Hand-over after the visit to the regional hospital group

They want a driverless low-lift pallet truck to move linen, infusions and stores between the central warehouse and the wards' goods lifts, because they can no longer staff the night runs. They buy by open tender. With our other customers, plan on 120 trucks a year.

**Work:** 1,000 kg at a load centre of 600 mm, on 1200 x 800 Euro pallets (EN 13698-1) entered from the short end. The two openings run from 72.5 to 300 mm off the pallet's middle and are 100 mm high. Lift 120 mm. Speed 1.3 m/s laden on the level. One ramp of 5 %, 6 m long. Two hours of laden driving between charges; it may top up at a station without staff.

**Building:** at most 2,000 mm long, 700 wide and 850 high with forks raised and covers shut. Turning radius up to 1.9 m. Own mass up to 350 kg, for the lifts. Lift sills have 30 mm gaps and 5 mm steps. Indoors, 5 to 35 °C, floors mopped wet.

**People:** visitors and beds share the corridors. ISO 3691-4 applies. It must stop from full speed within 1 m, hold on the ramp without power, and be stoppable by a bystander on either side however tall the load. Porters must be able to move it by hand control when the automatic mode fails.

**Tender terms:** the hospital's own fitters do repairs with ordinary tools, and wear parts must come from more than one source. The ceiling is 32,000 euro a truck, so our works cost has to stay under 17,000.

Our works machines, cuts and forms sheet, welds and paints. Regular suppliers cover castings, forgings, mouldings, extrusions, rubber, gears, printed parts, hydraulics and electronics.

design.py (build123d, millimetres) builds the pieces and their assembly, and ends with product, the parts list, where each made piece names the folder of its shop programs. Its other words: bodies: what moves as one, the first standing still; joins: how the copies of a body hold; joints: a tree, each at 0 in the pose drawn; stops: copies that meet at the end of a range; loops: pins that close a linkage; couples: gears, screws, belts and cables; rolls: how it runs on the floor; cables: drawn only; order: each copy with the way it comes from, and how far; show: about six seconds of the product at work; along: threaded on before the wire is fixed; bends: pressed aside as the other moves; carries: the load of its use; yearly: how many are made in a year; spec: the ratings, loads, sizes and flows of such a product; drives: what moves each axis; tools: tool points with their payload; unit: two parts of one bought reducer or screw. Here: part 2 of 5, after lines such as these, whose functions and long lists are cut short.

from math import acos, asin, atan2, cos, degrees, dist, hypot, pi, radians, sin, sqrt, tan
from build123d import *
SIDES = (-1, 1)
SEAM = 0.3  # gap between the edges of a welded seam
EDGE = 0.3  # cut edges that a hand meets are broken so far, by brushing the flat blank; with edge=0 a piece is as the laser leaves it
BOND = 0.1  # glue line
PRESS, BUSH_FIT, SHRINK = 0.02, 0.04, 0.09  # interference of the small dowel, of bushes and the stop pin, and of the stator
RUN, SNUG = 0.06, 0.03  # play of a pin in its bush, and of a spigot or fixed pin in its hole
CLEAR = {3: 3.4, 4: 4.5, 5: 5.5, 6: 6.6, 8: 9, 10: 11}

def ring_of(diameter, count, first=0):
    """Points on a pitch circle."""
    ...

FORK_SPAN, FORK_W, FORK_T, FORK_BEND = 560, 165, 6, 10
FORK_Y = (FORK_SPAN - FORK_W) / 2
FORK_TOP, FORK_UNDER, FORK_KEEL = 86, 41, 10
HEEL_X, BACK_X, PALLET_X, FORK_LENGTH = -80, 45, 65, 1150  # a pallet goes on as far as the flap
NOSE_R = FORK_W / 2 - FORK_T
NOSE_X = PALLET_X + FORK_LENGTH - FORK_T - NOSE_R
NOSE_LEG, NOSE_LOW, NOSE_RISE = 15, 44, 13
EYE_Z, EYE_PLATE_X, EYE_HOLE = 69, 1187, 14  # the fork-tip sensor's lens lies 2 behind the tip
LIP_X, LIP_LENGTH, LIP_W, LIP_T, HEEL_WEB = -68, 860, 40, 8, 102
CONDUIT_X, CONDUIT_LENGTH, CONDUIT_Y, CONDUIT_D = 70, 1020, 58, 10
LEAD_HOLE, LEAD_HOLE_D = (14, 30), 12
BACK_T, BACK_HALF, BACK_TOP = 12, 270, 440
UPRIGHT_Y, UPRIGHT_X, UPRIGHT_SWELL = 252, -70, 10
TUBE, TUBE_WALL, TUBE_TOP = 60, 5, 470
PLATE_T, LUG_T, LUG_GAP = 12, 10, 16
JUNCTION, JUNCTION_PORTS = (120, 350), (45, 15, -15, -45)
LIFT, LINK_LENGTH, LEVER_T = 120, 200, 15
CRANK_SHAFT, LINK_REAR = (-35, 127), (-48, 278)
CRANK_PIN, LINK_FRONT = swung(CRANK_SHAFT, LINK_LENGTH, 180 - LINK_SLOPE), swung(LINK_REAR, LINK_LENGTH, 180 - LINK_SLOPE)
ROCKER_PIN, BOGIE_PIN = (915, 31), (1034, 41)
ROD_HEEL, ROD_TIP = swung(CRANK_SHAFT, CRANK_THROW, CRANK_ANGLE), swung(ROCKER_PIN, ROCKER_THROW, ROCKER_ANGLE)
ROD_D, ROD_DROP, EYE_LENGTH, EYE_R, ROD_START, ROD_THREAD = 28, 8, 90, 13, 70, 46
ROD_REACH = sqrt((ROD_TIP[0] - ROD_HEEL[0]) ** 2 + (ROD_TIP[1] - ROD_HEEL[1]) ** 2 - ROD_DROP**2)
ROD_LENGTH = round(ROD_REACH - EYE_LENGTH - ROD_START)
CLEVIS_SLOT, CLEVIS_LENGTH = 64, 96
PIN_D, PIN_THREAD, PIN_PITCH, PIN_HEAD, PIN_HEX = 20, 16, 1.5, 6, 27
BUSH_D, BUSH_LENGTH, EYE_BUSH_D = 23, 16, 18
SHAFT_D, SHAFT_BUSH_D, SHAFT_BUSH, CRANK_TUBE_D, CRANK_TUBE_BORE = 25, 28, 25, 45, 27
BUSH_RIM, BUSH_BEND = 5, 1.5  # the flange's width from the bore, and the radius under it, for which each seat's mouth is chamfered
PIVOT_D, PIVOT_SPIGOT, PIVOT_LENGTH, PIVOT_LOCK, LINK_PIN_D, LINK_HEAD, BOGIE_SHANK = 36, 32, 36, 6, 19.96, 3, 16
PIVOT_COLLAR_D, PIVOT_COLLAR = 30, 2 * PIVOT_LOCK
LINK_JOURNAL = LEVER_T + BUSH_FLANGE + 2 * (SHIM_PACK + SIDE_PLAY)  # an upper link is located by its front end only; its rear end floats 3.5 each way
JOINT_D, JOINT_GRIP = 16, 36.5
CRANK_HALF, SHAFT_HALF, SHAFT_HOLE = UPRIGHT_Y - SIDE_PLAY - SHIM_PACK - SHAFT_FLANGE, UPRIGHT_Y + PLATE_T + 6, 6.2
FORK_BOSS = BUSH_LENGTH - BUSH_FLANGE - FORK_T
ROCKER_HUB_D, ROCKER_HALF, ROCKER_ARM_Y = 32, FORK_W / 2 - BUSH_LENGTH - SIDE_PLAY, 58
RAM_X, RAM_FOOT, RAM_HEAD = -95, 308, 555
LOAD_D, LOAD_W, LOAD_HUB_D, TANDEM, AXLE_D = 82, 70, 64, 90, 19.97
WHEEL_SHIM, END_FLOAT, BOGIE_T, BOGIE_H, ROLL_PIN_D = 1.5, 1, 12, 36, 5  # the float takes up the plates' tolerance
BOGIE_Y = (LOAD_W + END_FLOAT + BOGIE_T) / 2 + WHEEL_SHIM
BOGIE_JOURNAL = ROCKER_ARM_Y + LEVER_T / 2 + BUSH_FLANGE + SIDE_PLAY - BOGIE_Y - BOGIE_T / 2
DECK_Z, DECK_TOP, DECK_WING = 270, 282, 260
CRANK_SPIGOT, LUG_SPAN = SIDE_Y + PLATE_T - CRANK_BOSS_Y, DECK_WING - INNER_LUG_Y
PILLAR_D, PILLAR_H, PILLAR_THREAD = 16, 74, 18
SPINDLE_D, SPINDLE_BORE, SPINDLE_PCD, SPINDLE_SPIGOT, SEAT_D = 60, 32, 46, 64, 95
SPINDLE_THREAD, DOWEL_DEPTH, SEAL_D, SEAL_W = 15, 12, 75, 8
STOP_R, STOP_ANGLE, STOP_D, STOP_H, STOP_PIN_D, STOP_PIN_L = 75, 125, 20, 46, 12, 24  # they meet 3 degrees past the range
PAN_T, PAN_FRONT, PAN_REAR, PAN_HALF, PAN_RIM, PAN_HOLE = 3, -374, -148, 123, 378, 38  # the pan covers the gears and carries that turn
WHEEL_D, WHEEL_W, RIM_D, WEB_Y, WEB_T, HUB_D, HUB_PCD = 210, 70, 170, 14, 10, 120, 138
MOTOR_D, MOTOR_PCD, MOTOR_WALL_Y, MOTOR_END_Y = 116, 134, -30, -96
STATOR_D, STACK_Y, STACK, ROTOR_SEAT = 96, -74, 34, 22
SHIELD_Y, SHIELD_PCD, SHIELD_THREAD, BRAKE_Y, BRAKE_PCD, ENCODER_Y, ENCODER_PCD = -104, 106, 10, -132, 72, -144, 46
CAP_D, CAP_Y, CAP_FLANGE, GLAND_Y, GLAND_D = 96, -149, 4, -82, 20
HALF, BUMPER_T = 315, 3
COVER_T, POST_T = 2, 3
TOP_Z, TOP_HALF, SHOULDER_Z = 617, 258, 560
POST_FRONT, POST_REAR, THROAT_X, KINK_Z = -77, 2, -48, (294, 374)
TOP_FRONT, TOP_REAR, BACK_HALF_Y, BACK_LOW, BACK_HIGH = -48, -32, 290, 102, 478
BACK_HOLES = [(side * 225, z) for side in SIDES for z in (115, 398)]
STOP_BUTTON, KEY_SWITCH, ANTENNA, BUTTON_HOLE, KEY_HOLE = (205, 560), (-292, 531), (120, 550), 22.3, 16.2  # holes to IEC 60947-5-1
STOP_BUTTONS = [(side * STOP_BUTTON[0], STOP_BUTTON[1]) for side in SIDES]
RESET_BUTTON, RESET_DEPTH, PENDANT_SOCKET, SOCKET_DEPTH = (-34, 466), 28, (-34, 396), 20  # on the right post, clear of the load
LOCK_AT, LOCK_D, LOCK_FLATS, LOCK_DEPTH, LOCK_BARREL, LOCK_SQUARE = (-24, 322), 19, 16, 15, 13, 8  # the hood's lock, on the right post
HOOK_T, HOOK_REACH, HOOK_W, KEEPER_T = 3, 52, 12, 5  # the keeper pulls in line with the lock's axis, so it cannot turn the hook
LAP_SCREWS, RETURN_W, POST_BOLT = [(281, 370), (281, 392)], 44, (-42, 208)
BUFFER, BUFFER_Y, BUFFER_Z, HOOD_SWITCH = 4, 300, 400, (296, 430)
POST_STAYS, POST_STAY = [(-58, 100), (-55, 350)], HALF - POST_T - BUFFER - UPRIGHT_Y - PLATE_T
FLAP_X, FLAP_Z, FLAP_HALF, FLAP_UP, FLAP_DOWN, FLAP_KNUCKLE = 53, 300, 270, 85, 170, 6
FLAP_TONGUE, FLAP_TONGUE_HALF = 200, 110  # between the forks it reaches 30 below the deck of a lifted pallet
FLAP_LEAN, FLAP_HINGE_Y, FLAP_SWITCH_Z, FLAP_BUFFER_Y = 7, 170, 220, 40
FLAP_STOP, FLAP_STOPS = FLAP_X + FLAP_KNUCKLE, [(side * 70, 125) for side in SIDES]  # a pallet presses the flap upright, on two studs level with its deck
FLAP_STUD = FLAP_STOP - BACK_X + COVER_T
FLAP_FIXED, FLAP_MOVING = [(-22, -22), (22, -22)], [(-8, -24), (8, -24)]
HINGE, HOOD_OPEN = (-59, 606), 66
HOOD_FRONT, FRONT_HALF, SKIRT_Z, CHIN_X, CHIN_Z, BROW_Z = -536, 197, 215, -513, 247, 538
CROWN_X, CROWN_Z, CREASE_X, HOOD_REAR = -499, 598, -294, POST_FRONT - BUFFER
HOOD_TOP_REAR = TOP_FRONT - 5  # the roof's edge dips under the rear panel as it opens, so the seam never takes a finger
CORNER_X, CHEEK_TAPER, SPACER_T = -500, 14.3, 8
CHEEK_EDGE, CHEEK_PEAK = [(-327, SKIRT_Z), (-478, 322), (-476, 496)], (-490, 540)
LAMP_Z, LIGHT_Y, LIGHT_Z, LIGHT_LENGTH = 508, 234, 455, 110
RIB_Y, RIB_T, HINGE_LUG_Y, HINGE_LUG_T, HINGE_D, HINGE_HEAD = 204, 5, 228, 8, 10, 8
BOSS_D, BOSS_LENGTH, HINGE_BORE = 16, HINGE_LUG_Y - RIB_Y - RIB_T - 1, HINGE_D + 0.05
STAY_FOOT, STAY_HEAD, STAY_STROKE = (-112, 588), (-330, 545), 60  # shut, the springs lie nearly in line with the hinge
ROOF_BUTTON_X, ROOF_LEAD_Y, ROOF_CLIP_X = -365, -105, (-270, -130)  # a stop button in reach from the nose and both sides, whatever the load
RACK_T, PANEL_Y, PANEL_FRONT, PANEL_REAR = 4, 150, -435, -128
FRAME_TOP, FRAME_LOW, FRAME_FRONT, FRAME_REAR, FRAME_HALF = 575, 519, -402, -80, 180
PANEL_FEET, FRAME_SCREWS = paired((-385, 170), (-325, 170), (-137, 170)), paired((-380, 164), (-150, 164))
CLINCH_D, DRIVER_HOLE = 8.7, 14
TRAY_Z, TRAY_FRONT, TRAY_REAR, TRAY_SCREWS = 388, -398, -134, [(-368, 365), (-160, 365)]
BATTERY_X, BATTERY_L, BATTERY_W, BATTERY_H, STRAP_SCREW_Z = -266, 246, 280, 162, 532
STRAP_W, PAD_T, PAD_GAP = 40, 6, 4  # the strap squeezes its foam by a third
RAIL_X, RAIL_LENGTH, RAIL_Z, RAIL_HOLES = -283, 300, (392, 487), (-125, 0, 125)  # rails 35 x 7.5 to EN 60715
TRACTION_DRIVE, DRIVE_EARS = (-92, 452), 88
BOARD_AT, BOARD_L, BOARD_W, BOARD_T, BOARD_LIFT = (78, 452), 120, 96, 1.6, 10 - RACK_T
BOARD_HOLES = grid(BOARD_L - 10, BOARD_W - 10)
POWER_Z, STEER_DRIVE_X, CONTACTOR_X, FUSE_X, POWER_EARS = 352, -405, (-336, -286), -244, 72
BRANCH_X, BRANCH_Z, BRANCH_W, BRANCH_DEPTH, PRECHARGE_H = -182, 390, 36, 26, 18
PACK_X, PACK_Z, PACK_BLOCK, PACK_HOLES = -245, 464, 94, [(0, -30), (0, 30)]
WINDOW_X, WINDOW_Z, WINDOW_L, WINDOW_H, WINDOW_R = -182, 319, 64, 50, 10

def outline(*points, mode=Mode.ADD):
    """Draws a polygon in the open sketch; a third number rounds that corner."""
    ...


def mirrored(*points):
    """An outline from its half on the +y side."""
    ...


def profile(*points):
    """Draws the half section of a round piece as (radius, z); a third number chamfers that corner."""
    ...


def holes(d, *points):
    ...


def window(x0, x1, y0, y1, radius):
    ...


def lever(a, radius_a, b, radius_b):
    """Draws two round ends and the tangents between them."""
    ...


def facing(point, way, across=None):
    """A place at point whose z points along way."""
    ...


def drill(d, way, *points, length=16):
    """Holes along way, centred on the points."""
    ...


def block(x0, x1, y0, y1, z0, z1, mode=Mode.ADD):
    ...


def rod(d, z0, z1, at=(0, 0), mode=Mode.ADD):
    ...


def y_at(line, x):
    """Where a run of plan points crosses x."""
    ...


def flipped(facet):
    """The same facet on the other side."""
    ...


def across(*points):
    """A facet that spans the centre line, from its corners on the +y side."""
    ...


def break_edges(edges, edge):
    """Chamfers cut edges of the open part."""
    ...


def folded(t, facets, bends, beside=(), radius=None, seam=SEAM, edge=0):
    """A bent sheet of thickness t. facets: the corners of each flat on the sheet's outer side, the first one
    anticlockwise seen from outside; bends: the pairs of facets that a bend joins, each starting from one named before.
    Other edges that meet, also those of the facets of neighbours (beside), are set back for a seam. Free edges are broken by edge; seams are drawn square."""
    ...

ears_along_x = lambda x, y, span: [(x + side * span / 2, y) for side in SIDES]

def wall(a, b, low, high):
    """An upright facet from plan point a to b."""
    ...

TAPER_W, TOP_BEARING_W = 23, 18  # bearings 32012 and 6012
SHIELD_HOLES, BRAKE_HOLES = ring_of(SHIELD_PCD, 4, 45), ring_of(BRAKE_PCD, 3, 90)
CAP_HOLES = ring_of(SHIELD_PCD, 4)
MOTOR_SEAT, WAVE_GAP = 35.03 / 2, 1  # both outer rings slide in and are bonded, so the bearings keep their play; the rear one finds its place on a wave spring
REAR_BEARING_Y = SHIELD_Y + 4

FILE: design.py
def make_end_shield():
    spigot = STATOR_D / 2 - 0.04
    with BuildPart() as part:
        with BuildSketch(Plane.XZ):
            profile((15, SHIELD_Y), (MOTOR_D / 2, SHIELD_Y, 0.5), (MOTOR_D / 2, MOTOR_END_Y), (spigot, MOTOR_END_Y), (spigot, MOTOR_END_Y + 2, 0.5), (24, MOTOR_END_Y + 2),
                    (24, REAR_BEARING_Y + 10, 0.5), (MOTOR_SEAT, REAR_BEARING_Y + 10, 0.5), (MOTOR_SEAT, REAR_BEARING_Y - WAVE_GAP), (15, REAR_BEARING_Y - WAVE_GAP))
        revolve(axis=Axis.Z)
        drill(CLEAR[5], (0, 0, 1), *[(x, y, SHIELD_Y + 4) for x, y in SHIELD_HOLES])
        drill(4, (0, 0, 1), *[(x, y, SHIELD_Y + 4) for x, y in BRAKE_HOLES + CAP_HOLES])
    return part.part


def make_motor_cap():
    r, flange = CAP_D / 2, SHIELD_Y - CAP_FLANGE
    with BuildPart() as part:
        with BuildSketch(Plane.XZ):
            outline((0, CAP_Y), (r, CAP_Y, 5), (r, flange), (MOTOR_D / 2, flange), (MOTOR_D / 2, SHIELD_Y), (r - 3, SHIELD_Y), (r - 3, CAP_Y + 3, 2), (0, CAP_Y + 3))
        revolve(axis=Axis.Z)
        drill(CLEAR[4], (0, 0, 1), *[(x, y, flange + 2) for x, y in CAP_HOLES], length=CAP_FLANGE)
        drill(14, (0, 0, 1), *[(x, y, flange + 2) for x, y in ring_of(CAP_D + 14.6, 4, 45)], length=CAP_FLANGE)  # clears the shield's screws
        drill(12, (0, 1, 0), (0, -r, BRAKE_Y - 6))  # brake and encoder leads
    return part.part


def make_wheel_rim():
    r, half, pilot = (RIM_D - RUN) / 2, WHEEL_W / 2, HUB_D / 2 + 0.03
    with BuildPart() as part:
        with BuildSketch(Plane.XZ):
            profile((79, -half, 1), (r, -half, 1), (r, half, 1), (79, half, 1), (79, WEB_Y + WEB_T), (pilot, WEB_Y + WEB_T), (pilot, WEB_Y, 1), (79, WEB_Y))
        revolve(axis=Axis.Z)
        drill(CLEAR[8], (0, 0, 1), *[(x, y, WEB_Y + WEB_T / 2) for x, y in ring_of(HUB_PCD, 6)])
    return part.part


# ---------------------------------------------------------------- fork frame

FRAME_X = BACK_X - COVER_T - BACK_T
FLAP_HINGE_HOLES = [(side * FLAP_HINGE_Y + y, FLAP_Z + z) for side in SIDES for y, z in FLAP_FIXED]
JUNCTION_HOLES = [(side * JUNCTION[0] + end * 66, JUNCTION[1]) for side in SIDES for end in SIDES]


def make_fork(edge=EDGE):
    half, end = FORK_W / 2, NOSE_X - NOSE_LEG
    side = [(HEEL_X, FORK_TOP), (HEEL_X, FORK_UNDER), (682, FORK_UNDER), (838, FORK_KEEL), (995, FORK_KEEL), (1095, NOSE_LOW), (end, NOSE_LOW), (end, FORK_TOP)]
    facets = {"top": across((end, half, FORK_TOP), (HEEL_X, half, FORK_TOP)), "side": [(x, half, z) for x, z in side]}
    with BuildPart() as part:
        add(folded(FORK_T, facets | {"left side": flipped(facets["side"])}, [("top", "side"), ("top", "left side")], radius=FORK_BEND, edge=edge))
        with BuildSketch(Plane.XY.offset(FORK_TOP)):
            with Locations((NOSE_X, 0)):
                Circle(NOSE_R)
            outline(*mirrored((NOSE_X - half, half), (NOSE_X, half)), mode=Mode.SUBTRACT)
            outline(*mirrored((end - FORK_T, NOSE_R - FORK_BEND), (end, NOSE_R - FORK_BEND), (end + FORK_BEND, NOSE_R), (NOSE_X, NOSE_R)))  # relieved for the bends
        extrude(amount=-FORK_T)
        with BuildSketch(Plane.XY.offset(FORK_TOP)):
            for x0, x1, width in ((962, 1104, 82), (886, 942, 88), (HEEL_X - 10, 8, 24)):  # wheels, rod eye, crank arm
                with Locations(((x0 + x1) / 2, 0)):
                    RectangleRounded(x1 - x0, width, 5)
            with Locations(LEAD_HOLE):
                Circle(LEAD_HOLE_D / 2)
        extrude(amount=-FORK_T, mode=Mode.SUBTRACT)
        break_edges([rim for rim in part.edges(Select.LAST).filter_by(Plane.XY) if rim.center().X > BACK_X], edge)
        drill(BUSH_D, (0, 1, 0), (ROCKER_PIN[0], 0, ROCKER_PIN[1]), length=FORK_W)
    return part.part


def make_fork_nose():
    outer = NOSE_R + FORK_T
    with BuildPart() as part:
        with BuildSketch(Plane.XY.offset(NOSE_LOW)):
            lever((-outer, 0), outer, (0, 0), outer)
            Circle(NOSE_R, mode=Mode.SUBTRACT)
            outline(*mirrored((-outer, NOSE_R), (0, NOSE_R)), mode=Mode.SUBTRACT)
            outline(*mirrored((-3 * outer, 2 * outer), (-NOSE_LEG, 2 * outer)), mode=Mode.SUBTRACT)
        extrude(amount=FORK_TOP - NOSE_LOW)
        for angle in range(-80, 81, 20):  # the lower edge rises toward the tip
            with BuildSketch(Plane.XZ.rotated((0, 0, angle))):
                with Locations((NOSE_R, NOSE_LOW - 15 + (NOSE_RISE + 2) * cos(radians(angle * 9 / 8)) - 2)):
                    Rectangle(30, 30)
        loft(mode=Mode.SUBTRACT)
        drill(EYE_HOLE, (1, 0, 0), (NOSE_R, 0, EYE_Z))
    return part.part


def make_fork_lip():
    with BuildPart() as part:
        block(0, LIP_LENGTH, -LIP_W / 2, LIP_W / 2, -LIP_T / 2, LIP_T / 2)
    return part.part


def make_fork_boss():  # thickens the fork's side to the length of the rocker's bush
    with BuildPart() as part:
        with BuildSketch(Plane.XZ):
            profile((BUSH_D / 2, 0), (PIVOT_D / 2, 0), (PIVOT_D / 2, FORK_BOSS, 0.5), (BUSH_D / 2, FORK_BOSS, BUSH_BEND))
        revolve(axis=Axis.Z)
    return part.part


def make_flap_stop():
    with BuildPart() as part:
        rod(STOP_D, 0, FLAP_STUD)
    return part.part


def make_heel_web():  # closes lip, side and top to a box under the upright
    with BuildPart() as part:
        block(0, HEEL_WEB, -PLATE_T / 2, PLATE_T / 2, FORK_UNDER + LIP_T, FORK_TOP - FORK_T)
    return part.part


def make_post_stay():  # backs the post against a knock
    with BuildPart() as part:
        rod(PILLAR_D, 0, POST_STAY)
    return part.part


def make_conduit():
    with BuildPart() as part:
        with BuildSketch(Plane.YZ):
            Circle(CONDUIT_D / 2)
            holes(CONDUIT_D - 4, (0, 0))
        extrude(amount=CONDUIT_LENGTH)
    return part.part


def make_eye_plate():
    with BuildPart() as part:
        with BuildSketch(Plane.YZ):
            outline((-22, FORK_TOP - FORK_T), (-22, EYE_Z - 13, 8), (22, EYE_Z - 13, 8), (22, FORK_TOP - FORK_T))
            holes(12, (0, EYE_Z))
        extrude(amount=FORK_T)
    return part.part


def make_back_plate(edge=EDGE):
    tongue = FORK_Y - FORK_W / 2 - SEAM
    with BuildPart() as part:
        with BuildSketch(Plane.YZ):
            half = [(tongue, FORK_UNDER), (tongue, FORK_TOP), (BACK_HALF, FORK_TOP), (BACK_HALF, BACK_TOP, 8)]
            outline(*half, *[(-p[0], *p[1:]) for p in half[::-1]])
            holes(6, *BACK_HOLES)
            holes(5, *FLAP_HINGE_HOLES, *JUNCTION_HOLES)
            holes(12, (0, FLAP_SWITCH_Z))
        extrude(amount=BACK_T)
        break_edges([rim for rim in part.edges().filter_by(Plane.YZ) if not rim.is_closed], edge)
    return part.part


def make_upright():
    with BuildPart() as part:
        with BuildSketch(Plane.XZ):
            outline((UPRIGHT_X, FORK_TOP), (FRAME_X, FORK_TOP), (FRAME_X, TUBE_TOP + 6, 4), (-35, TUBE_TOP + 6, 10), (UPRIGHT_X, 400, 40),
                    *[(UPRIGHT_X - UPRIGHT_SWELL * out, LINK_REAR[1] + z, 20) for out, z in ((0, 45), (1, 20), (1, -20), (0, -45))])
            holes(SHAFT_D, CRANK_SHAFT)
            holes(PIVOT_SPIGOT + SEAM, LINK_REAR)
            holes(8, POST_BOLT)
        extrude(amount=PLATE_T / 2, both=True)
        drill(6, (1, 0, 0), ((UPRIGHT_X + CRANK_SHAFT[0]) / 2, 0, CRANK_SHAFT[1]), length=CRANK_SHAFT[0] - UPRIGHT_X)  # stop screw
    return part.part


def make_top_tube():
    with BuildPart() as part:
        with BuildSketch(Plane.XZ):
            RectangleRounded(TUBE, TUBE, 2 * TUBE_WALL)
            RectangleRounded(TUBE - 2 * TUBE_WALL, TUBE - 2 * TUBE_WALL, TUBE_WALL, mode=Mode.SUBTRACT)
        extrude(amount=UPRIGHT_Y, both=True)
        drill(6, (0, 0, 1), (0, 0, (TUBE_WALL - TUBE) / 2), length=2 * TUBE_WALL)  # vent
    return part.part


def make_neck():
    front = FRAME_X - TUBE
    with BuildPart() as part:
        with BuildSketch(Plane.XZ):
            outline((front, TUBE_TOP - 50), (front, TUBE_TOP), (20, TUBE_TOP), (20, TUBE_TOP + 24, 10), (RAM_X + 55, RAM_HEAD + 21, 30), (RAM_X - 21, RAM_HEAD + 21, 19),
                    (RAM_X - 21, RAM_HEAD - 21, 19), (RAM_X + 30, RAM_HEAD - 21, 8), (front - 16, TUBE_TOP - 50, 6))
            holes(JOINT_D, (RAM_X, RAM_HEAD))
        extrude(amount=LUG_T / 2, both=True)
    return part.part


def make_hinge_lug():
    front = FRAME_X - TUBE
    with BuildPart() as part:
        with BuildSketch(Plane.XZ):
            outline((front, TUBE_TOP - 50), (front, 566, 30), (HINGE[0] + HINGE_HEAD, HINGE[1] - 10, 10), (HINGE[0] + HINGE_HEAD, HINGE[1] + HINGE_HEAD, HINGE_HEAD),
                    (HINGE[0] - 7, HINGE[1] + HINGE_HEAD, 7),
                    (STAY_FOOT[0] - 12, STAY_FOOT[1] + 11, 10), (STAY_FOOT[0] - 12, STAY_FOOT[1] - 8, 10), (front - 36, 520, 20), (front - 24, TUBE_TOP - 50, 6))
            holes(8, HINGE, STAY_FOOT)
        extrude(amount=HINGE_LUG_T / 2, both=True)
    return part.part


# ---------------------------------------------------------------- lift linkage

relative = lambda point, origin: (point[0] - origin[0], point[1] - origin[1])


def bush_mouths(part):
    """The edges of a lever's seats for flanged bushes, on both faces, so that it fits either side of the truck."""
    return [rim for rim in part.edges().filter_by(GeomType.CIRCLE) if rim.is_closed and round(2 * rim.radius) == BUSH_D]


def make_crank_arm(edge=BUSH_BEND):
    pin, heel = relative(CRANK_PIN, CRANK_SHAFT), relative(ROD_HEEL, CRANK_SHAFT)
    with BuildPart() as part:
        with BuildSketch(Plane.XZ):
            lever((0, 0), 33, pin, 22)
            lever((0, 0), 33, heel, 17)
            holes(CRANK_TUBE_D + 0.4, (0, 0))
            holes(BUSH_D, pin)
            holes(EYE_BUSH_D, heel)
        extrude(amount=LEVER_T / 2, both=True)
        break_edges(bush_mouths(part), edge)
    return part.part


def make_crank_tube():
    seat, bore, r = SHAFT_BUSH_D / 2, CRANK_TUBE_BORE / 2, CRANK_TUBE_D / 2
    with BuildPart() as part:
        with BuildSketch(Plane.XZ):
            profile((seat, -CRANK_HALF, BUSH_BEND), (r, -CRANK_HALF), (r, CRANK_HALF), (seat, CRANK_HALF, BUSH_BEND),
                    (seat, CRANK_HALF - SHAFT_BUSH), (bore, CRANK_HALF - SHAFT_BUSH), (bore, SHAFT_BUSH - CRANK_HALF), (seat, SHAFT_BUSH - CRANK_HALF))
        revolve(axis=Axis.Z)
    return part.part


def make_crank_shaft():
    with BuildPart() as part:
        with BuildSketch(Plane.XZ):
            plain_pin(SHAFT_D - RUN, 2 * SHAFT_HALF)
        revolve(axis=Axis.Z)
        drill(SHAFT_HOLE, (1, 0, 0), (0, 0, UPRIGHT_Y + PLATE_T / 2), length=SHAFT_D + 2)  # takes the stop screw's end
    return part.part


def make_upper_link(edge=BUSH_BEND):
    with BuildPart() as part:
        with BuildSketch(Plane.XZ):
            lever((0, 0), 19, (-LINK_LENGTH, 0), 19)
            holes(BUSH_D, (0, 0), (-LINK_LENGTH, 0))
        extrude(amount=LEVER_T / 2, both=True)
        break_edges(bush_mouths(part), edge)
    return part.part


def pivot_boss(spigot):
    """A boss that is welded through a plate with its shoulder against it, and then reamed."""
    with BuildSketch(Plane.XZ) as section:
        profile((PIN_D / 2, -PIVOT_LENGTH, 0.5), (PIVOT_D / 2, -PIVOT_LENGTH, 0.5), (PIVOT_D / 2, -spigot), (PIVOT_SPIGOT / 2, -spigot), (PIVOT_SPIGOT / 2, 0, 0.5), (PIN_D / 2, 0, 0.5))
    revolve(section.sketch, axis=Axis.Z)
    drill(ROLL_PIN_D, (0, 1, 0), (0, 0, PIVOT_LOCK - PIVOT_LENGTH), length=PIVOT_D + 2)


def make_crank_boss():  # in the side plate
    with BuildPart() as part:
        pivot_boss(CRANK_SPIGOT)
    return part.part


def make_link_boss():  # in the upright
    with BuildPart() as part:
        pivot_boss(PLATE_T)
    return part.part


def make_link_collar():  # welded on the inner link lug and reamed with it; the roll pin locks the lug pin to it
    with BuildPart() as part:
        with BuildSketch(Plane.XZ):
            profile((PIN_D / 2, -PIVOT_COLLAR, 0.5), (PIVOT_COLLAR_D / 2, -PIVOT_COLLAR, 0.5), (PIVOT_COLLAR_D / 2, 0, 0.5), (PIN_D / 2, 0, 0.5))
        revolve(axis=Axis.Z)
        drill(ROLL_PIN_D, (0, 1, 0), (0, 0, -PIVOT_COLLAR / 2), length=PIVOT_COLLAR_D + 2)
    return part.part


def headed_pin(seat, journal):
    """A pin of full diameter throughout; the roll pin sits at the far end, where it hardly bends."""
    r, top = LINK_PIN_D / 2, journal + LINK_HEAD
    with BuildSketch(Plane.XZ) as section:
        profile((0, -seat), (r, -seat, 1), (r, journal), (14, journal), (14, top, 0.5), (0, top))
    revolve(section.sketch, axis=Axis.Z)
    drill(ROLL_PIN_D, (0, 1, 0), (0, 0, PIVOT_LOCK - seat), length=PIN_D + 2)


def make_link_pin():
    with BuildPart() as part:
        headed_pin(PIVOT_LENGTH, LINK_JOURNAL)
    return part.part


def make_lug_pin():
    with BuildPart() as part:
        headed_pin(PIVOT_COLLAR, LUG_SPAN)
    return part.part


def make_bogie_pin():
    r, shank_r = (PIN_D - RUN) / 2, (BOGIE_SHANK - SNUG) / 2
    with BuildPart() as part:
        with BuildSketch(Plane.XZ):
            profile((0, -BOGIE_T), (shank_r, -BOGIE_T, 0.5), (shank_r, 0), (r, 0, 0.3), (r, BOGIE_JOURNAL), (0, BOGIE_JOURNAL))
        revolve(axis=Axis.Z)
        with BuildSketch(Plane.XY.offset(BOGIE_JOURNAL)):
            RegularPolygon(PIN_HEX / 2, 6, major_radius=False)
        extrude(amount=PIN_HEAD)
        drill(ROLL_PIN_D, (0, 1, 0), (0, 0, -BOGIE_T / 2), length=PIN_D)
    return part.part


def make_joint_pin():
    r, groove = (JOINT_D - RUN) / 2, JOINT_GRIP + 1.35
    with BuildPart() as part:
        with BuildSketch(Plane.XZ):
            profile((0, -3), (10.5, -3, 0.5), (10.5, 0), (r, 0), (r, JOINT_GRIP), (6, JOINT_GRIP), (6, groove), (r, groove), (r, groove + 3, 1), (0, groove + 3))
        revolve(axis=Axis.Z)
    return part.part


def make_push_rod():
    thread = PIN_THREAD / 2
    with BuildPart() as part:
        with BuildSketch(Plane.XZ):
            profile((0, 0), (thread, 0, 1), (thread, ROD_THREAD), (ROD_D / 2, ROD_THREAD + ROD_D / 2 - thread), (ROD_D / 2, ROD_LENGTH), (0, ROD_LENGTH))
        revolve(axis=Axis.Z)
    return part.part


def make_rod_eye():
    tail, r = ROD_START + ROD_LENGTH - ROD_REACH, ROD_D / 2
    with BuildPart() as part:
        with BuildSketch(Plane.XZ):
            outline((tail, -ROD_DROP - r), (tail + 12, -ROD_DROP - r, 20), (-50, -9.5, 20), (0, -9.5), (0, r - ROD_DROP), (tail, r - ROD_DROP))
            Circle(EYE_R)
            holes(EYE_BUSH_D, (0, 0))
        extrude(amount=LEVER_T / 2, both=True)
    return part.part


def make_rocker_hub():
    with BuildPart() as part:
        with BuildSketch(Plane.XZ):
            profile((PIN_D / 2, -ROCKER_HALF, 0.5), (ROCKER_HUB_D / 2, -ROCKER_HALF), (ROCKER_HUB_D / 2, ROCKER_HALF), (PIN_D / 2, ROCKER_HALF, 0.5))
        revolve(axis=Axis.Z)
        drill(ROLL_PIN_D, (0, 1, 0), (0, 0, 0), length=ROCKER_HUB_D + 2)
    return part.part


def make_rocker_arm(edge=BUSH_BEND):
    end = relative(BOGIE_PIN, ROCKER_PIN)
    with BuildPart() as part:
        with BuildSketch(Plane.XZ):
            lever((0, 0), 23, end, 19)
            holes(ROCKER_HUB_D + 0.3, (0, 0))
            holes(BUSH_D, end)
        extrude(amount=LEVER_T / 2, both=True)
        break_edges(bush_mouths(part), edge)
    return part.part


def make_rocker_lug():
    end = relative(ROD_TIP, ROCKER_PIN)
    with BuildPart() as part:
        with BuildSketch(Plane.XZ):
            lever((0, 0), 23, end, EYE_R)
            holes(ROCKER_HUB_D + 0.3, (0, 0))
            holes(JOINT_D, end)
        extrude(amount=LUG_T / 2, both=True)
    return part.part


def plain_pin(d, length):
    r = d / 2
    profile((0, -length / 2), (r, -length / 2, 1), (r, length / 2, 1), (0, length / 2))


def make_rocker_pin():
    with BuildPart() as part:
        with BuildSketch(Plane.XZ):
            plain_pin(PIN_D - RUN, FORK_W - 2)
        revolve(axis=Axis.Z)
        drill(ROLL_PIN_D, (0, 1, 0), (0, 0, 0), length=PIN_D + 2)
    return part.part


def make_bogie_plate():
    with BuildPart() as part:
        with BuildSketch(Plane.XZ):
            RectangleRounded(TANDEM + BOGIE_H, BOGIE_H, 12)
            holes(PIN_D, *[(side * TANDEM / 2, 0) for side in SIDES])
            holes(BOGIE_SHANK, (0, 0))
        extrude(amount=BOGIE_T / 2, both=True)
        drill(ROLL_PIN_D, (0, 0, 1), *[(k * TANDEM / 2, 0, 0) for k in (-1, 0, 1)], length=BOGIE_H + 2)
    return part.part


def make_axle():
    with BuildPart() as part:
        with BuildSketch(Plane.XZ):
            plain_pin(AXLE_D, 2 * BOGIE_Y + BOGIE_T)
        revolve(axis=Axis.Z)
        drill(ROLL_PIN_D, (0, 1, 0), *[(0, 0, side * BOGIE_Y) for side in SIDES], length=PIN_D + 2)
    return part.part


# ---------------------------------------------------------------- rear cover

TOP_FACET = across((TOP_REAR, TOP_HALF, TOP_Z), (TOP_FRONT, TOP_HALF, TOP_Z))
SLOPE_FACET = across((TOP_REAR, TOP_HALF, TOP_Z), (BACK_X, BACK_HALF_Y, BACK_HIGH))
BACK_FACET = across((BACK_X, BACK_HALF_Y, BACK_HIGH), (BACK_X, BACK_HALF_Y, BACK_LOW))
SLOPE_WAY = Vector(TOP_Z - BACK_HIGH, 0, BACK_X - TOP_REAR).normalized()
on_slope = lambda y, z: Vector(BACK_X + (TOP_REAR - BACK_X) * (z - BACK_HIGH) / (TOP_Z - BACK_HIGH), y, z)
LAP_X, LAP_W = BACK_X - COVER_T, 18  # the posts lap under the rear panel
LAP_Y, LAP_TOP = [a + (b - a) * COVER_T / (BACK_X - POST_REAR) for a, b in ((BACK_HALF_Y, HALF), (BACK_HIGH, SHOULDER_Z))]
POST_FACETS = {
    "side": [(x, HALF, z) for x, z in ((POST_REAR, 25), (-98, 25), (-106, 34), (-106, 162), (-98, 171), (-58, 174), (THROAT_X, 183), (THROAT_X, KINK_Z[0]),
                                       (POST_FRONT, KINK_Z[1]), (POST_FRONT, SHOULDER_Z), (POST_REAR, SHOULDER_Z))],
    "shoulder": [(POST_FRONT, HALF, SHOULDER_Z), (TOP_FRONT, TOP_HALF, TOP_Z), (TOP_REAR, TOP_HALF, TOP_Z), (POST_REAR, HALF, SHOULDER_Z)],
    "chamfer": [(POST_REAR, HALF, BACK_LOW), (LAP_X, LAP_Y, BACK_LOW), (LAP_X, LAP_Y, LAP_TOP), (POST_REAR, HALF, SHOULDER_Z)],
    "lap": [(LAP_X, LAP_Y, BACK_LOW), (LAP_X, LAP_Y, BACK_HIGH - 6), (LAP_X, LAP_Y - LAP_W, BACK_HIGH - 6), (LAP_X, LAP_Y - LAP_W, BACK_LOW)],
    "gusset": [(TOP_REAR, TOP_HALF, TOP_Z), (POST_REAR, HALF, SHOULDER_Z), (BACK_X, BACK_HALF_Y, BACK_HIGH)],
    "return": [(POST_FRONT, y, z) for y, z in ((HALF, KINK_Z[1] + 3), (HALF, SHOULDER_Z - 4), (HALF - RETURN_W, SHOULDER_Z - 4), (HALF - RETURN_W, KINK_Z[1] + 3))]}
on_shoulder = lambda share, down: tuple(Vector(POST_FRONT, HALF, SHOULDER_Z) * (1 - share) + Vector(TOP_FRONT, TOP_HALF, TOP_Z) * share - Vector(0, down, down))
POST_FACETS["shoulder return"] = [on_shoulder(*corner) for corner in ((0.15, 0), (0.8, 0), (0.8, 15), (0.55, 28), (0.15, 28))]
KEY_FACET = Face(Wire.make_polygon(flipped(POST_FACETS["gusset"])))
KEY_WAY = KEY_FACET.normal_at()

KEY_AT = Plane(KEY_FACET).intersect(Axis((0, *KEY_SWITCH), (1, 0, 0)))
MODE_AT, MODE_WAY = [Vector(v.X, -v.Y, v.Z) for v in (KEY_AT, KEY_WAY)]  # the mode switch mirrors the key switch


def make_rear_panel(edge=EDGE):
    neighbours = [POST_FACETS[name] for name in ("shoulder", "gusset")]
    with BuildPart() as part:
        add(folded(COVER_T, {"top": TOP_FACET, "slope": SLOPE_FACET, "back": BACK_FACET}, [("top", "slope"), ("slope", "back")], neighbours + [flipped(f) for f in neighbours], edge=edge))
        drill(CLEAR[6], (1, 0, 0), *[(BACK_X, y, z) for y, z in BACK_HOLES])
        drill(CLEAR[5], (1, 0, 0), *[(BACK_X, y, z) for y, z in FLAP_HINGE_HOLES])
        drill(14, (1, 0, 0), (BACK_X, 0, FLAP_SWITCH_Z))
        drill(STOP_D + 14, (1, 0, 0), *[(BACK_X, y, z) for y, z in FLAP_STOPS])  # clear of the studs' welds
        drill(CLEAR[4], (1, 0, 0), *[(BACK_X, side * y, z) for side in SIDES for y, z in LAP_SCREWS])
        drill(BUTTON_HOLE, SLOPE_WAY, *[on_slope(*at) for at in STOP_BUTTONS])
        drill(12.4, SLOPE_WAY, on_slope(*ANTENNA))
    return part.part


def post(edge):
    bends = [("side", "shoulder"), ("side", "chamfer"), ("chamfer", "lap"), ("shoulder", "gusset"), ("side", "return"), ("shoulder", "shoulder return")]
    add(folded(POST_T, POST_FACETS, bends, [TOP_FACET, SLOPE_FACET], edge=edge))
    drill(4, (1, 0, 0), *[(LAP_X, y, z) for y, z in LAP_SCREWS], length=2 * POST_T)


def make_right_post(edge=EDGE):
    with BuildPart() as part:
        post(edge)
        drill(12.4, (1, 0, 0), (POST_FRONT, *HOOD_SWITCH))
        drill(KEY_HOLE, MODE_WAY, MODE_AT, length=2 * POST_T + 1)
        with BuildSketch(Plane.XZ.offset(-HALF)):  # lock, reset button and pendant socket
            with Locations(LOCK_AT):
                Circle(LOCK_D / 2 + 0.1)
                Rectangle(LOCK_FLATS + 0.2, 2 * LOCK_D, mode=Mode.INTERSECT)
            for at, d in ((RESET_BUTTON, BUTTON_HOLE), (PENDANT_SOCKET, KEY_HOLE)):
                with Locations(at):
                    Circle(d / 2)
        extrude(amount=POST_T, mode=Mode.SUBTRACT)
    return part.part


def make_left_post(edge=EDGE):
    with BuildPart() as part:
        post(edge)
        mirror(about=Plane.XZ, mode=Mode.REPLACE)
        drill(KEY_HOLE, KEY_WAY, KEY_AT, length=2 * POST_T + 1)
    return part.part


def make_lock_hook():  # hangs down when open; its bevelled nose draws the hood on to its buffers
    hub, under, tip = 10, KEEPER_T, HOOK_REACH + HOOK_W
    with BuildPart() as part:
        with BuildSketch():
            outline((-hub, -hub, 8), (under + HOOK_W, -hub, 8), (under + HOOK_W, tip, 8), (-HOOK_W, tip, 3), (-HOOK_W, HOOK_REACH + 3, 2), (-3, HOOK_REACH),
                    (under, HOOK_REACH, 1), (under, 30, 10), (-hub, hub, 8))
            RectangleRounded(LOCK_SQUARE + 0.2, LOCK_SQUARE + 0.2, 0.5, mode=Mode.SUBTRACT)
        extrude(amount=HOOK_T)
    return part.part


def make_pallet_flap(edge=EDGE):
    with BuildPart() as part:
        with BuildSketch():
            half = [(FLAP_TONGUE_HALF, -FLAP_TONGUE, 10), (FLAP_TONGUE_HALF + FLAP_TONGUE - FLAP_DOWN, -FLAP_DOWN, 10), (FLAP_HALF, -FLAP_DOWN, 6), (FLAP_HALF, FLAP_UP, 6)]
            outline(*half, *[(-p[0], *p[1:]) for p in half[::-1]])
            holes(CLEAR[5], *[(side * FLAP_HINGE_Y + x, y) for side in SIDES for x, y in FLAP_MOVING])
        extrude(amount=3)
        break_edges([rim for rim in part.edges().filter_by(Plane.XY) if not rim.is_closed], edge)
    return part.part


# ---------------------------------------------------------------- hood

cheek_y = lambda x, under=0: HALF - (CREASE_X - x) * tan(radians(CHEEK_TAPER)) - under / cos(radians(CHEEK_TAPER))
on_cheek = lambda x, z, under=0: (x, cheek_y(x, under), z)
SIDE_UNDER = COVER_T + SPACER_T + 2 * BOND
CORNER_PLAN = [(HOOD_FRONT, FRONT_HALF), (CORNER_X, cheek_y(CORNER_X, SIDE_UNDER))]
CHAMFER = Plane((CREASE_X, HALF, SHOULDER_Z), z_dir=(Vector(on_cheek(*CHEEK_PEAK)) - Vector(CREASE_X, HALF, SHOULDER_Z)).cross(Vector(0, TOP_HALF - HALF, TOP_Z - SHOULDER_Z)))
chamfer_y = lambda x, z: HALF - (CHAMFER.z_dir.X * (x - CREASE_X) + CHAMFER.z_dir.Z * (z - SHOULDER_Z)) / CHAMFER.z_dir.Y
CROWN, BROW, RIDGE = (CROWN_X, chamfer_y(CROWN_X, CROWN_Z), CROWN_Z), (HOOD_FRONT, FRONT_HALF, BROW_Z), (CREASE_X, TOP_HALF, TOP_Z)
GUSSET_FACET = [CROWN, on_cheek(*CHEEK_PEAK), BROW]
CORNER_WAY = Vector(CORNER_PLAN[0][1] - CORNER_PLAN[1][1], CORNER_X - HOOD_FRONT, 0).normalized()
LIGHT_AT = Vector(y_at([p[::-1] for p in CORNER_PLAN], LIGHT_Y), LIGHT_Y, LIGHT_Z)
CHEEK_WAY = Vector(-sin(radians(CHEEK_TAPER)), cos(radians(CHEEK_TAPER)), 0)
SPACER_EDGE = [(-305, SKIRT_Z + 1), (CHEEK_EDGE[0][0], SKIRT_Z + 1), CHEEK_EDGE[1], (CHEEK_EDGE[2][0], LAMP_Z - 22), (-450, LAMP_Z - 22), (-450, 336), (-305, 234)]
along_cheek = lambda x: (x - CREASE_X) / cos(radians(CHEEK_TAPER))
roof_z = lambda x: TOP_Z + (CROWN_Z - TOP_Z) * max(CREASE_X - x, 0) / (CREASE_X - CROWN_X)
ROOF_AT, ROOF_WAY = Vector(ROOF_BUTTON_X, 0, roof_z(ROOF_BUTTON_X)), Vector(CROWN_Z - TOP_Z, 0, CREASE_X - CROWN_X).normalized()


def make_hood(edge=EDGE):
    lap = Vector(0, -3.1, 0)  # the laps lie one sheet and a glue line under the cheeks' chamfers
    crown, ridge, rear = Vector(CROWN) + lap, Vector(RIDGE) + lap, Vector(HOOD_TOP_REAR, TOP_HALF, TOP_Z) + lap
    down = Vector(0, 1, -1) * 18
    tongue = lambda a, b: [tuple(p) for p in (a + (b - a) * 0.08, a + (b - a) * 0.92, a + (b - a) * 0.92 + down, a + (b - a) * 0.08 + down)]
    chin, knee = (CHIN_X, y_at(CORNER_PLAN, CHIN_X), SKIRT_Z), CORNER_PLAN[1]
    facets = {"front": wall(CORNER_PLAN[0], (HOOD_FRONT, -FRONT_HALF), CHIN_Z, BROW_Z),
              "chin": across((HOOD_FRONT, FRONT_HALF, CHIN_Z), chin), "brow": across(BROW, CROWN),
              "roof": across(tuple(crown), tuple(ridge)), "top": across(tuple(ridge), tuple(rear))}
    flank = {"corner": [(HOOD_FRONT, FRONT_HALF, CHIN_Z), chin, (*knee, SKIRT_Z), (*knee, BROW_Z - 3), (HOOD_FRONT, FRONT_HALF, BROW_Z - 3)],
             "side": [(*knee, SKIRT_Z), *[on_cheek(x, z, SIDE_UNDER) for x, z in ((-303, SKIRT_Z), (-303, 236), (-448, 338), (-448, BROW_Z - 8), (CORNER_X, BROW_Z - 8))]],
             "roof lap": tongue(crown, ridge), "top lap": tongue(ridge, rear)}
    facets |= flank | {f"left {name}": flipped(facet) for name, facet in flank.items()}
    bends = [("front", "chin"), ("front", "brow"), ("brow", "roof"), ("roof", "top")]
    for hand in ("", "left "):
        bends += [("front", f"{hand}corner"), (f"{hand}corner", f"{hand}side"), ("roof", f"{hand}roof lap"), ("top", f"{hand}top lap")]
    with BuildPart() as part:
        add(folded(COVER_T, facets, bends, [GUSSET_FACET, flipped(GUSSET_FACET)], radius=3, edge=edge))
        for side in SIDES:
            with BuildSketch(Plane(light_place(side))):
                SlotOverall(LIGHT_LENGTH + 0.6, 12.6)
            extrude(amount=4, both=True, mode=Mode.SUBTRACT)
        drill(BUTTON_HOLE, ROOF_WAY, ROOF_AT)
    return part.part


def light_place(side):
    return facing((LIGHT_AT.X, side * LIGHT_AT.Y, LIGHT_AT.Z), (CORNER_WAY.X, side * CORNER_WAY.Y, 0), (0, 0, 1))


def make_right_cheek(edge=EDGE):
    crease, peak, throat = (CREASE_X, HALF, SHOULDER_Z), on_cheek(*CHEEK_PEAK), THROAT_X - BUFFER
    slot = [(-385, LAMP_Z - 12), (-376, LAMP_Z + 12), (CHEEK_PEAK[0] - 2, LAMP_Z + 12)]
    facets = {"rear": [(x, HALF, z) for x, z in ((throat, SKIRT_Z), (CREASE_X, SKIRT_Z), (CREASE_X, SHOULDER_Z), (HOOD_REAR, SHOULDER_Z), (HOOD_REAR, KINK_Z[1]), (throat, KINK_Z[0]))],
              "front": [on_cheek(*p) for p in ((CREASE_X, SKIRT_Z), *CHEEK_EDGE, *slot, CHEEK_PEAK, (CREASE_X, SHOULDER_Z))],
              "rear chamfer": [crease, RIDGE, (HOOD_TOP_REAR, TOP_HALF, TOP_Z), (HOOD_REAR, HALF, SHOULDER_Z)],
              "front chamfer": [crease, RIDGE, CROWN, peak], "gusset": GUSSET_FACET,
              "return": [(HOOD_REAR, HALF, KINK_Z[1] + 3), (HOOD_REAR, HALF, SHOULDER_Z - 8), (HOOD_REAR, HALF - 24, SHOULDER_Z - 8), (HOOD_REAR, HALF - 24, KINK_Z[1] + 3)]}
    bends = [("rear", "front"), ("rear", "rear chamfer"), ("front", "front chamfer"), ("front chamfer", "gusset"), ("rear", "return")]
    with BuildPart() as part:
        add(folded(COVER_T, facets, bends, [across(BROW, CROWN)], radius=3, edge=edge))
    return part.part


def make_left_cheek(edge=EDGE):
    with BuildPart() as part:
        add(make_right_cheek(edge))
        mirror(about=Plane.XZ, mode=Mode.REPLACE)
    return part.part


def make_lock_keeper():  # welded inside the right cheek; its origin is on the lock's axis, in the middle of the hook
    cheek, bar = LOCK_DEPTH + HOOK_T / 2 - COVER_T, 0.2 - HOOK_REACH
    with BuildPart() as part:
        with BuildSketch():
            outline((bar + 10, cheek), (bar - 36, cheek), (bar - 22, -9.5, 6), (bar + 10, -9.5, 4))
            window(bar - HOOK_W - 3, bar, -3.5, 3.5, 1)
        extrude(amount=KEEPER_T / 2, both=True)
    return part.part


def make_cheek_spacer():
    with BuildPart() as part:
        with BuildSketch(Plane.XZ):
            outline(*[(along_cheek(x), z) for x, z in SPACER_EDGE])
        extrude(amount=SPACER_T / 2, both=True)
    return part.part


def make_hood_rib():
    under = lambda x: (x, roof_z(x) - COVER_T - BOND)
    with BuildPart() as part:
        with BuildSketch(Plane.XZ):
            outline(under(HINGE[0]), under(CREASE_X), under(-400), (-400, 590, 6), (STAY_HEAD[0] - 14, STAY_HEAD[1] - 14, 12), (STAY_HEAD[0] + 12, STAY_HEAD[1] - 14, 12),
                    (-260, 582, 30), (-135, 599, 30), (HINGE[0] + 8.5, HINGE[1] - 9, 7), (HINGE[0] + 8.5, HINGE[1] + 8.5, 7))
            holes(HINGE_BORE, HINGE)
            holes(8, STAY_HEAD)
        extrude(amount=RIB_T / 2, both=True)
    return part.part


def make_hinge_boss():
    with BuildPart() as part:
        with BuildSketch(Plane.XZ):
            profile((HINGE_BORE / 2, 0), (BOSS_D / 2, 0), (BOSS_D / 2, BOSS_LENGTH, 0.5), (HINGE_BORE / 2, BOSS_LENGTH, 0.3))
        revolve(axis=Axis.Z)
    return part.part


# ---------------------------------------------------------------- equipment rack

PANEL_TOP = FRAME_TOP - COVER_T
POWER_HOLES = [(x, POWER_Z + side * POWER_EARS / 2) for x in (*CONTACTOR_X, FUSE_X) for side in SIDES] + ears_along_x(BRANCH_X, BRANCH_Z, POWER_EARS)
STEER_DRIVE_HOLES = [(STEER_DRIVE_X, POWER_Z + side * DRIVE_EARS / 2) for side in SIDES]
TRACTION_DRIVE_HOLES = [(TRACTION_DRIVE[0], TRACTION_DRIVE[1] + side * DRIVE_EARS / 2) for side in SIDES]


def panel(side):
    """The bent blank of a rack panel with its fixing holes and cable window."""
    y, step, inner = side * (PANEL_Y - RACK_T), FRAME_FRONT + 4, side * PANEL_Y
    face = [(x, y, z) for x, z in ((PANEL_FRONT, DECK_TOP), (PANEL_REAR, DECK_TOP), (PANEL_REAR, PANEL_TOP), (step, PANEL_TOP), (step, FRAME_LOW - 4), (PANEL_FRONT, FRAME_LOW - 4))]
    flange = lambda x, z, reach: [(x, y, z), (PANEL_REAR, y, z), (PANEL_REAR, side * reach, z), (x, side * reach, z)]
    add(folded(RACK_T, {"face": face[::side], "foot": flange(PANEL_FRONT, DECK_TOP, 184), "head": flange(step, PANEL_TOP, 175)}, [("face", "foot"), ("face", "head")]))
    drill(CLINCH_D, (0, 0, 1), *[(x, y, DECK_TOP) for x, y in PANEL_FEET if y * side > 0])
    drill(4, (0, 0, 1), *[(x, y, PANEL_TOP) for x, y in FRAME_SCREWS if y * side > 0])
    drill(CLEAR[6], (0, 1, 0), *[(x, inner, z) for x, z in TRAY_SCREWS])
    drill(CLEAR[4], (0, 1, 0), (BATTERY_X, inner, STRAP_SCREW_Z))
    with BuildSketch(Plane.XZ.offset(-inner)) as opening:
        with Locations((WINDOW_X, WINDOW_Z)):
            RectangleRounded(WINDOW_L, WINDOW_H, WINDOW_R)
    extrude(opening.sketch, amount=RACK_T, both=True, mode=Mode.SUBTRACT)


def make_control_panel():
    with BuildPart() as part:
        panel(-1)
        drill(4, (0, 1, 0), *[(RAIL_X + x, -PANEL_Y, z) for z in RAIL_Z for x in RAIL_HOLES])
    return part.part


def make_power_panel():
    with BuildPart() as part:
        panel(1)
        drill(4, (0, 1, 0), *[(x, PANEL_Y, z) for x, z in POWER_HOLES + STEER_DRIVE_HOLES])
        drill(CLEAR[8], (0, 1, 0), *[(PACK_X + x, PANEL_Y, PACK_Z + z) for x, z in PACK_HOLES])
    return part.part


def make_battery_tray():
    half, low = PANEL_Y - RACK_T, TRAY_Z - RACK_T
    inner = half - RACK_T
    apron = [(TRAY_FRONT + 12, inner, low), (TRAY_REAR - 12, inner, low), (TRAY_REAR - 12, inner, 353), (TRAY_FRONT + 12, inner, 353)]
    facets = {"floor": across((TRAY_FRONT, inner, low), (TRAY_REAR, inner, low)), "apron": apron, "left apron": flipped(apron),
              "front": across((TRAY_FRONT, inner - 4, low), (TRAY_FRONT, inner - 4, 510)), "rear": across((TRAY_REAR, inner - 4, low), (TRAY_REAR, inner - 4, 412))}
    with BuildPart() as part:
        add(folded(RACK_T, facets, [("floor", name) for name in ("apron", "left apron", "front", "rear")]))
        drill(CLEAR[6], (0, 1, 0), *[(x, side * half, z) for side in SIDES for x, z in TRAY_SCREWS])
        drill(4, (1, 0, 0), *[(TRAY_FRONT, y, z) for y, z in TRACTION_DRIVE_HOLES])
        drill(4.2, (1, 0, 0), *[(TRAY_FRONT, BOARD_AT[0] + y, BOARD_AT[1] + z) for y, z in BOARD_HOLES])
    return part.part


def make_battery_strap():
    half, top, width = PANEL_Y - RACK_T, TRAY_Z + BATTERY_H + PAD_GAP + RACK_T, STRAP_W / 2
    leg = [(-width, half, top), (width, half, top), (width, half, STRAP_SCREW_Z - 12), (-width, half, STRAP_SCREW_Z - 12)]
    with BuildPart() as part:
        add(folded(RACK_T, {"bar": across((width, half, top), (-width, half, top)), "leg": leg, "left leg": flipped(leg)}, [("bar", "leg"), ("bar", "left leg")]))
        drill(4, (0, 1, 0), *[(0, side * half, STRAP_SCREW_Z) for side in SIDES])
    return part.part


def make_top_frame(edge=EDGE):
    corner = (FRAME_FRONT, FRAME_HALF)
    side = wall(corner, (FRAME_REAR, FRAME_HALF), FRAME_LOW, FRAME_TOP)
    facets = {"top": across((FRAME_REAR, FRAME_HALF, FRAME_TOP), (*corner, FRAME_TOP)), "side": side, "left side": flipped(side),
              "front": wall(corner, (FRAME_FRONT, -FRAME_HALF), FRAME_LOW, FRAME_TOP)}
    with BuildPart() as part:
        add(folded(COVER_T, facets, [("top", "front"), ("top", "side"), ("top", "left side")], edge=edge))
        with BuildSketch(Plane.XY.offset(FRAME_TOP)):
            with Locations((BATTERY_X + 2, 0)):
                RectangleRounded(228, 280, 8)
            with Locations((FRAME_REAR, 0)):  # room for the ram
                RectangleRounded(96, 120, 8)
        extrude(amount=-COVER_T, mode=Mode.SUBTRACT)
        break_edges([rim for rim in part.edges(Select.LAST).filter_by(Plane.XY) if rim.center().X < FRAME_REAR - COVER_T], edge)
        drill(CLEAR[4], (0, 0, 1), *[(x, y, FRAME_TOP) for x, y in FRAME_SCREWS])
    return part.part


def make_io_board():
    with BuildPart() as part:
        with BuildSketch():
            Rectangle(BOARD_L, BOARD_W)
            holes(3.2, *BOARD_HOLES)
        extrude(amount=BOARD_T)
    return part.part


# ---------------------------------------------------------------- standard parts


def shank(d, length):
    tip = min(0.12 * d, 0.6)
    return [(0, -length), (d / 2, -length, tip), (d / 2, 0)]


def socket(across_flats, top, depth):
    with BuildSketch(Plane.XY.offset(top)) as hexagon:
        RegularPolygon(across_flats / 2, 6, major_radius=False)
    extrude(hexagon.sketch, amount=-depth, mode=Mode.SUBTRACT)


def make_cap_screw(d, length):
    head, key = {3: (5.5, 2.5), 4: (7, 3), 5: (8.5, 4), 6: (10, 5), 8: (13, 6)}[d]
    with BuildPart() as part:
        with BuildSketch(Plane.XZ):
            profile(*shank(d, length), (head / 2, 0), (head / 2, d, d / 10), (0, d))
        revolve(axis=Axis.Z)
        socket(key, d, 0.55 * d)
    return part.part


def make_button_screw(d, length):
    head, key = {3: (5.7, 2), 4: (7.6, 2.5), 5: (9.5, 3), 6: (10.5, 4), 8: (14, 5)}[d]
    with BuildPart() as part:
        with BuildSketch(Plane.XZ):
            profile(*shank(d, length), (head / 2, 0), (head / 2, 0.08 * d), (0.45 * head, 0.22 * d), (0.35 * head, 0.42 * d), (0.2 * head, 0.55 * d), (0, 0.55 * d))
        revolve(axis=Axis.Z)
        socket(key, 0.55 * d, 0.33 * d)
    return part.part


def make_countersunk_screw(d, length):
    with BuildPart() as part:
        with BuildSketch(Plane.XZ):
            profile(*shank(d, length)[:2], (d / 2, -0.62 * d), (1.12 * d, 0), (0, 0))
        revolve(axis=Axis.Z)
        socket(3, 0, 2.2)
    return part.part


def make_hex_bolt(d, length):
    across_flats, head = {4: (7, 2.8), 8: (13, 5.3), 10: (16, 6.4)}[d]
    with BuildPart() as part:
        with BuildSketch(Plane.XZ):
            profile(*shank(d, length), (0, 0))
        revolve(axis=Axis.Z)
        with BuildSketch():
            RegularPolygon(across_flats / 2, 6, major_radius=False)
        extrude(amount=head)
    return part.part


def make_shoulder_screw(shoulder, thread):
    with BuildPart() as part:
        with BuildSketch(Plane.XZ):
            profile(*shank(8, thread), (4.98, 0), (4.98, shoulder), (8, shoulder), (8, shoulder + 7, 0.6), (0, shoulder + 7))
        revolve(axis=Axis.Z)
        socket(5, shoulder + 7, 4)
    return part.part


def make_nut(d, across_flats, height):
    with BuildPart() as part:
        with BuildSketch():
            RegularPolygon(across_flats / 2, 6, major_radius=False)
            holes(d, (0, 0))
        extrude(amount=height)
    return part.part


def make_lock_nut(d, across_flats, height, collar):
    with BuildPart() as part:
        add(make_nut(d, across_flats, height))
        with Locations((0, 0, height)):
            add(make_ring(d, 0.8 * across_flats, collar))
    return part.part


def make_clinch_nut():
    with BuildPart() as part:
        with BuildSketch(Plane.XZ):
            profile((3, -0.9), (CLINCH_D / 2, -0.9), (CLINCH_D / 2, 0), (5.5, 0), (5.5, 4), (3, 4))
        revolve(axis=Axis.Z)
    return part.part


def make_ring(bore, outside, width):
    """A washer, shim, plain bush or standoff."""
    with BuildPart() as part:
        with BuildSketch():
            Circle(outside / 2)
            holes(bore, (0, 0))
        extrude(amount=width)
    return part.part


def make_race(seat, track, width):
    """One ring of a ball bearing, from its seat's diameter to the balls' track."""
    with BuildPart() as part:
        with BuildSketch(Plane.XZ):
            profile((seat / 2, 0, 0.5), (track / 2, 0), (track / 2, width), (seat / 2, width, 0.5))
        revolve(axis=Axis.Z)
    return part.part


def make_grooved_race(seat, track, ball, mode):
    """A ring of the steering head's ball bearing: the inner one with its row of balls, the outer one with their groove."""
    with BuildPart() as part:
        add(make_race(seat, track, TOP_BEARING_W))
        with Locations((0, 0, TOP_BEARING_W / 2)):
            Torus((SPINDLE_D + SEAT_D) / 4, ball / 2, mode=mode)
    return part.part


def make_taper_ring(seat, play):
    with BuildPart() as part:
        with BuildSketch(Plane.XZ):
            profile((seat / 2, 0, 1), (42 + play, 0), (36 + play, TAPER_W), (seat / 2, TAPER_W, 1))
        revolve(axis=Axis.Z)
    return part.part


def make_shaft_seal():
    r = SEAL_D / 2
    with BuildPart() as part:
        with BuildSketch(Plane.XZ):
            profile((r + 1, 0), (SEAT_D / 2, 0, 0.5), (SEAT_D / 2, SEAL_W, 0.5), (SEAT_D / 2 - 2.5, SEAL_W), (SEAT_D / 2 - 2.5, 2.5), (r + 3, 2.5), (r + 3, 7), (r + 1, 7), (r - 0.3, 5.5), (r + 1, 2.5))
        revolve(axis=Axis.Z)
    return part.part


def make_grommet(hole, wall):
    with BuildPart() as part:
        with BuildSketch(Plane.XZ):
            r = hole / 2
            profile((r - 1.5, -1.5, 0.8), (r + 1.2, -1.5, 0.6), (r + 1.2, 0), (r, 0), (r, wall), (r + 3, wall), (r + 3, wall + 1.5, 0.6), (r - 1.5, wall + 1.5, 0.8))
        revolve(axis=Axis.Z)
    return part.part


def make_snap_bushing():
    """Its rounded mouth is narrower than the spindle's bore; four fingers catch under the sheet."""
    r, mouth, end = PAN_HOLE / 2, SPINDLE_BORE / 2 - 1, -PAN_T - 4
    with BuildPart() as part:
        with BuildSketch(Plane.XZ):
            outline((r - 1.2, 0), (r - 1.2, end), (r - 0.4, end), (r + 0.5, -PAN_T), (r, -PAN_T), (r, 0))
        revolve(axis=Axis.Z)
        with PolarLocations(r, 4):
            Box(10, 18, -2 * end, mode=Mode.SUBTRACT)
        with BuildSketch(Plane.XZ):
            outline((mouth, end), (mouth + 1.5, end), (mouth + 1.5, 0), (r + 3, 0), (r + 3, 3, 2), (mouth, 3, 4))
        revolve(axis=Axis.Z)
    return part.part


def make_window_grommet():
    with BuildPart() as part:
        for z, depth, lip, mode in ((-1, 1, 1.2, Mode.ADD), (0, RACK_T, 0, Mode.ADD), (RACK_T, 1.5, 3, Mode.ADD), (-1, RACK_T + 2.5, -1.5, Mode.SUBTRACT)):
            with BuildSketch(Plane.XY.offset(z)):
                RectangleRounded(WINDOW_L + 2 * lip, WINDOW_H + 2 * lip, WINDOW_R + lip)
            extrude(amount=depth, mode=mode)
    return part.part


def make_flanged_bush(bore, outside, length):
    """To ISO 3547: the length includes the flange, which is bent out of the wall."""
    seat, wall, rim, lead_in = (outside + BUSH_FIT) / 2, (outside - bore) / 2, bore / 2 + BUSH_RIM, 0.4
    with BuildPart() as part:
        with BuildSketch(Plane.XZ):
            outline((bore / 2, wall - length), (seat - lead_in, wall - length), (seat, wall - length + lead_in), (seat, 0, BUSH_BEND), (rim, 0), (rim, wall),
                    (bore / 2, wall, BUSH_BEND + wall))
        revolve(axis=Axis.Z)
    return part.part


def make_dowel(d, length):
    with BuildPart() as part:
        with BuildSketch(Plane.XZ):
            profile((0, 0), (d / 2, 0, d / 10), (d / 2, length, d / 10), (0, length))
        revolve(axis=Axis.Z)
    return part.part


def make_roll_pin(length):
    with BuildPart() as part:
        rod(ROLL_PIN_D + 0.04, -length / 2, length / 2)
        rod(3, -length / 2, length / 2, mode=Mode.SUBTRACT)
    return part.part


def make_e_clip():
    with BuildPart() as part:
        with BuildSketch():
            Circle(11.5)
            holes(12, (0, 0))
            outline(*mirrored((0, 5.1), (12, 5.1)), mode=Mode.SUBTRACT)
        extrude(amount=1.3)
    return part.part


def make_key(width, length):
    with BuildPart() as part:
        with BuildSketch(Plane((0, 0, 0), x_dir=(0, 0, 1), z_dir=(1, 0, 0))):
            SlotOverall(length, width)
        extrude(amount=width)
    return part.part


def make_buffer(d, height):
    with BuildPart() as part:
        with BuildSketch(Plane.XZ):
            profile((0, 0), (d / 2, 0), (0.42 * d, -height), (0, -height))
        revolve(axis=Axis.Z)
    return part.part


def make_gland():
    with BuildPart() as part:
        with BuildSketch(Plane.XZ):
            profile((6, -8), (GLAND_D / 2, -8), (GLAND_D / 2, 7), (11.5, 7), (11.5, 20), (9, 26), (6, 26))
        revolve(axis=Axis.Z)
        add(make_nut(12, 24, 4))
    return part.part


def make_clevis():
    with BuildPart() as part:
        with BuildSketch(Plane.XZ):
            outline((-19, -16, 15), (CLEVIS_LENGTH - 22, -16), (CLEVIS_LENGTH - 22, 16), (-19, 16, 15))
            holes(JOINT_D, (0, 0))
        extrude(amount=16, both=True)
        block(-20, CLEVIS_SLOT, -8, 8, -16, 16, Mode.SUBTRACT)
        with BuildSketch(Plane.YZ.offset(CLEVIS_LENGTH)):
            Circle(13)
        extrude(amount=-22)
        drill(PIN_THREAD, (1, 0, 0), (80, 0, 0), length=32)
    return part.part


# ---------------------------------------------------------------- bought units: drive and steering


def make_stator():
    with BuildPart() as part:
        with BuildSketch(Plane.XZ):
            profile((28, 0), (31, 0), (31, -7, 2), (44, -7, 2), (44, 0), (STATOR_D / 2, 0), (STATOR_D / 2, STACK), (44, STACK), (44, STACK + 7, 2), (31, STACK + 7, 2), (31, STACK), (28, STACK))
        revolve(axis=Axis.Z)
    return part.part
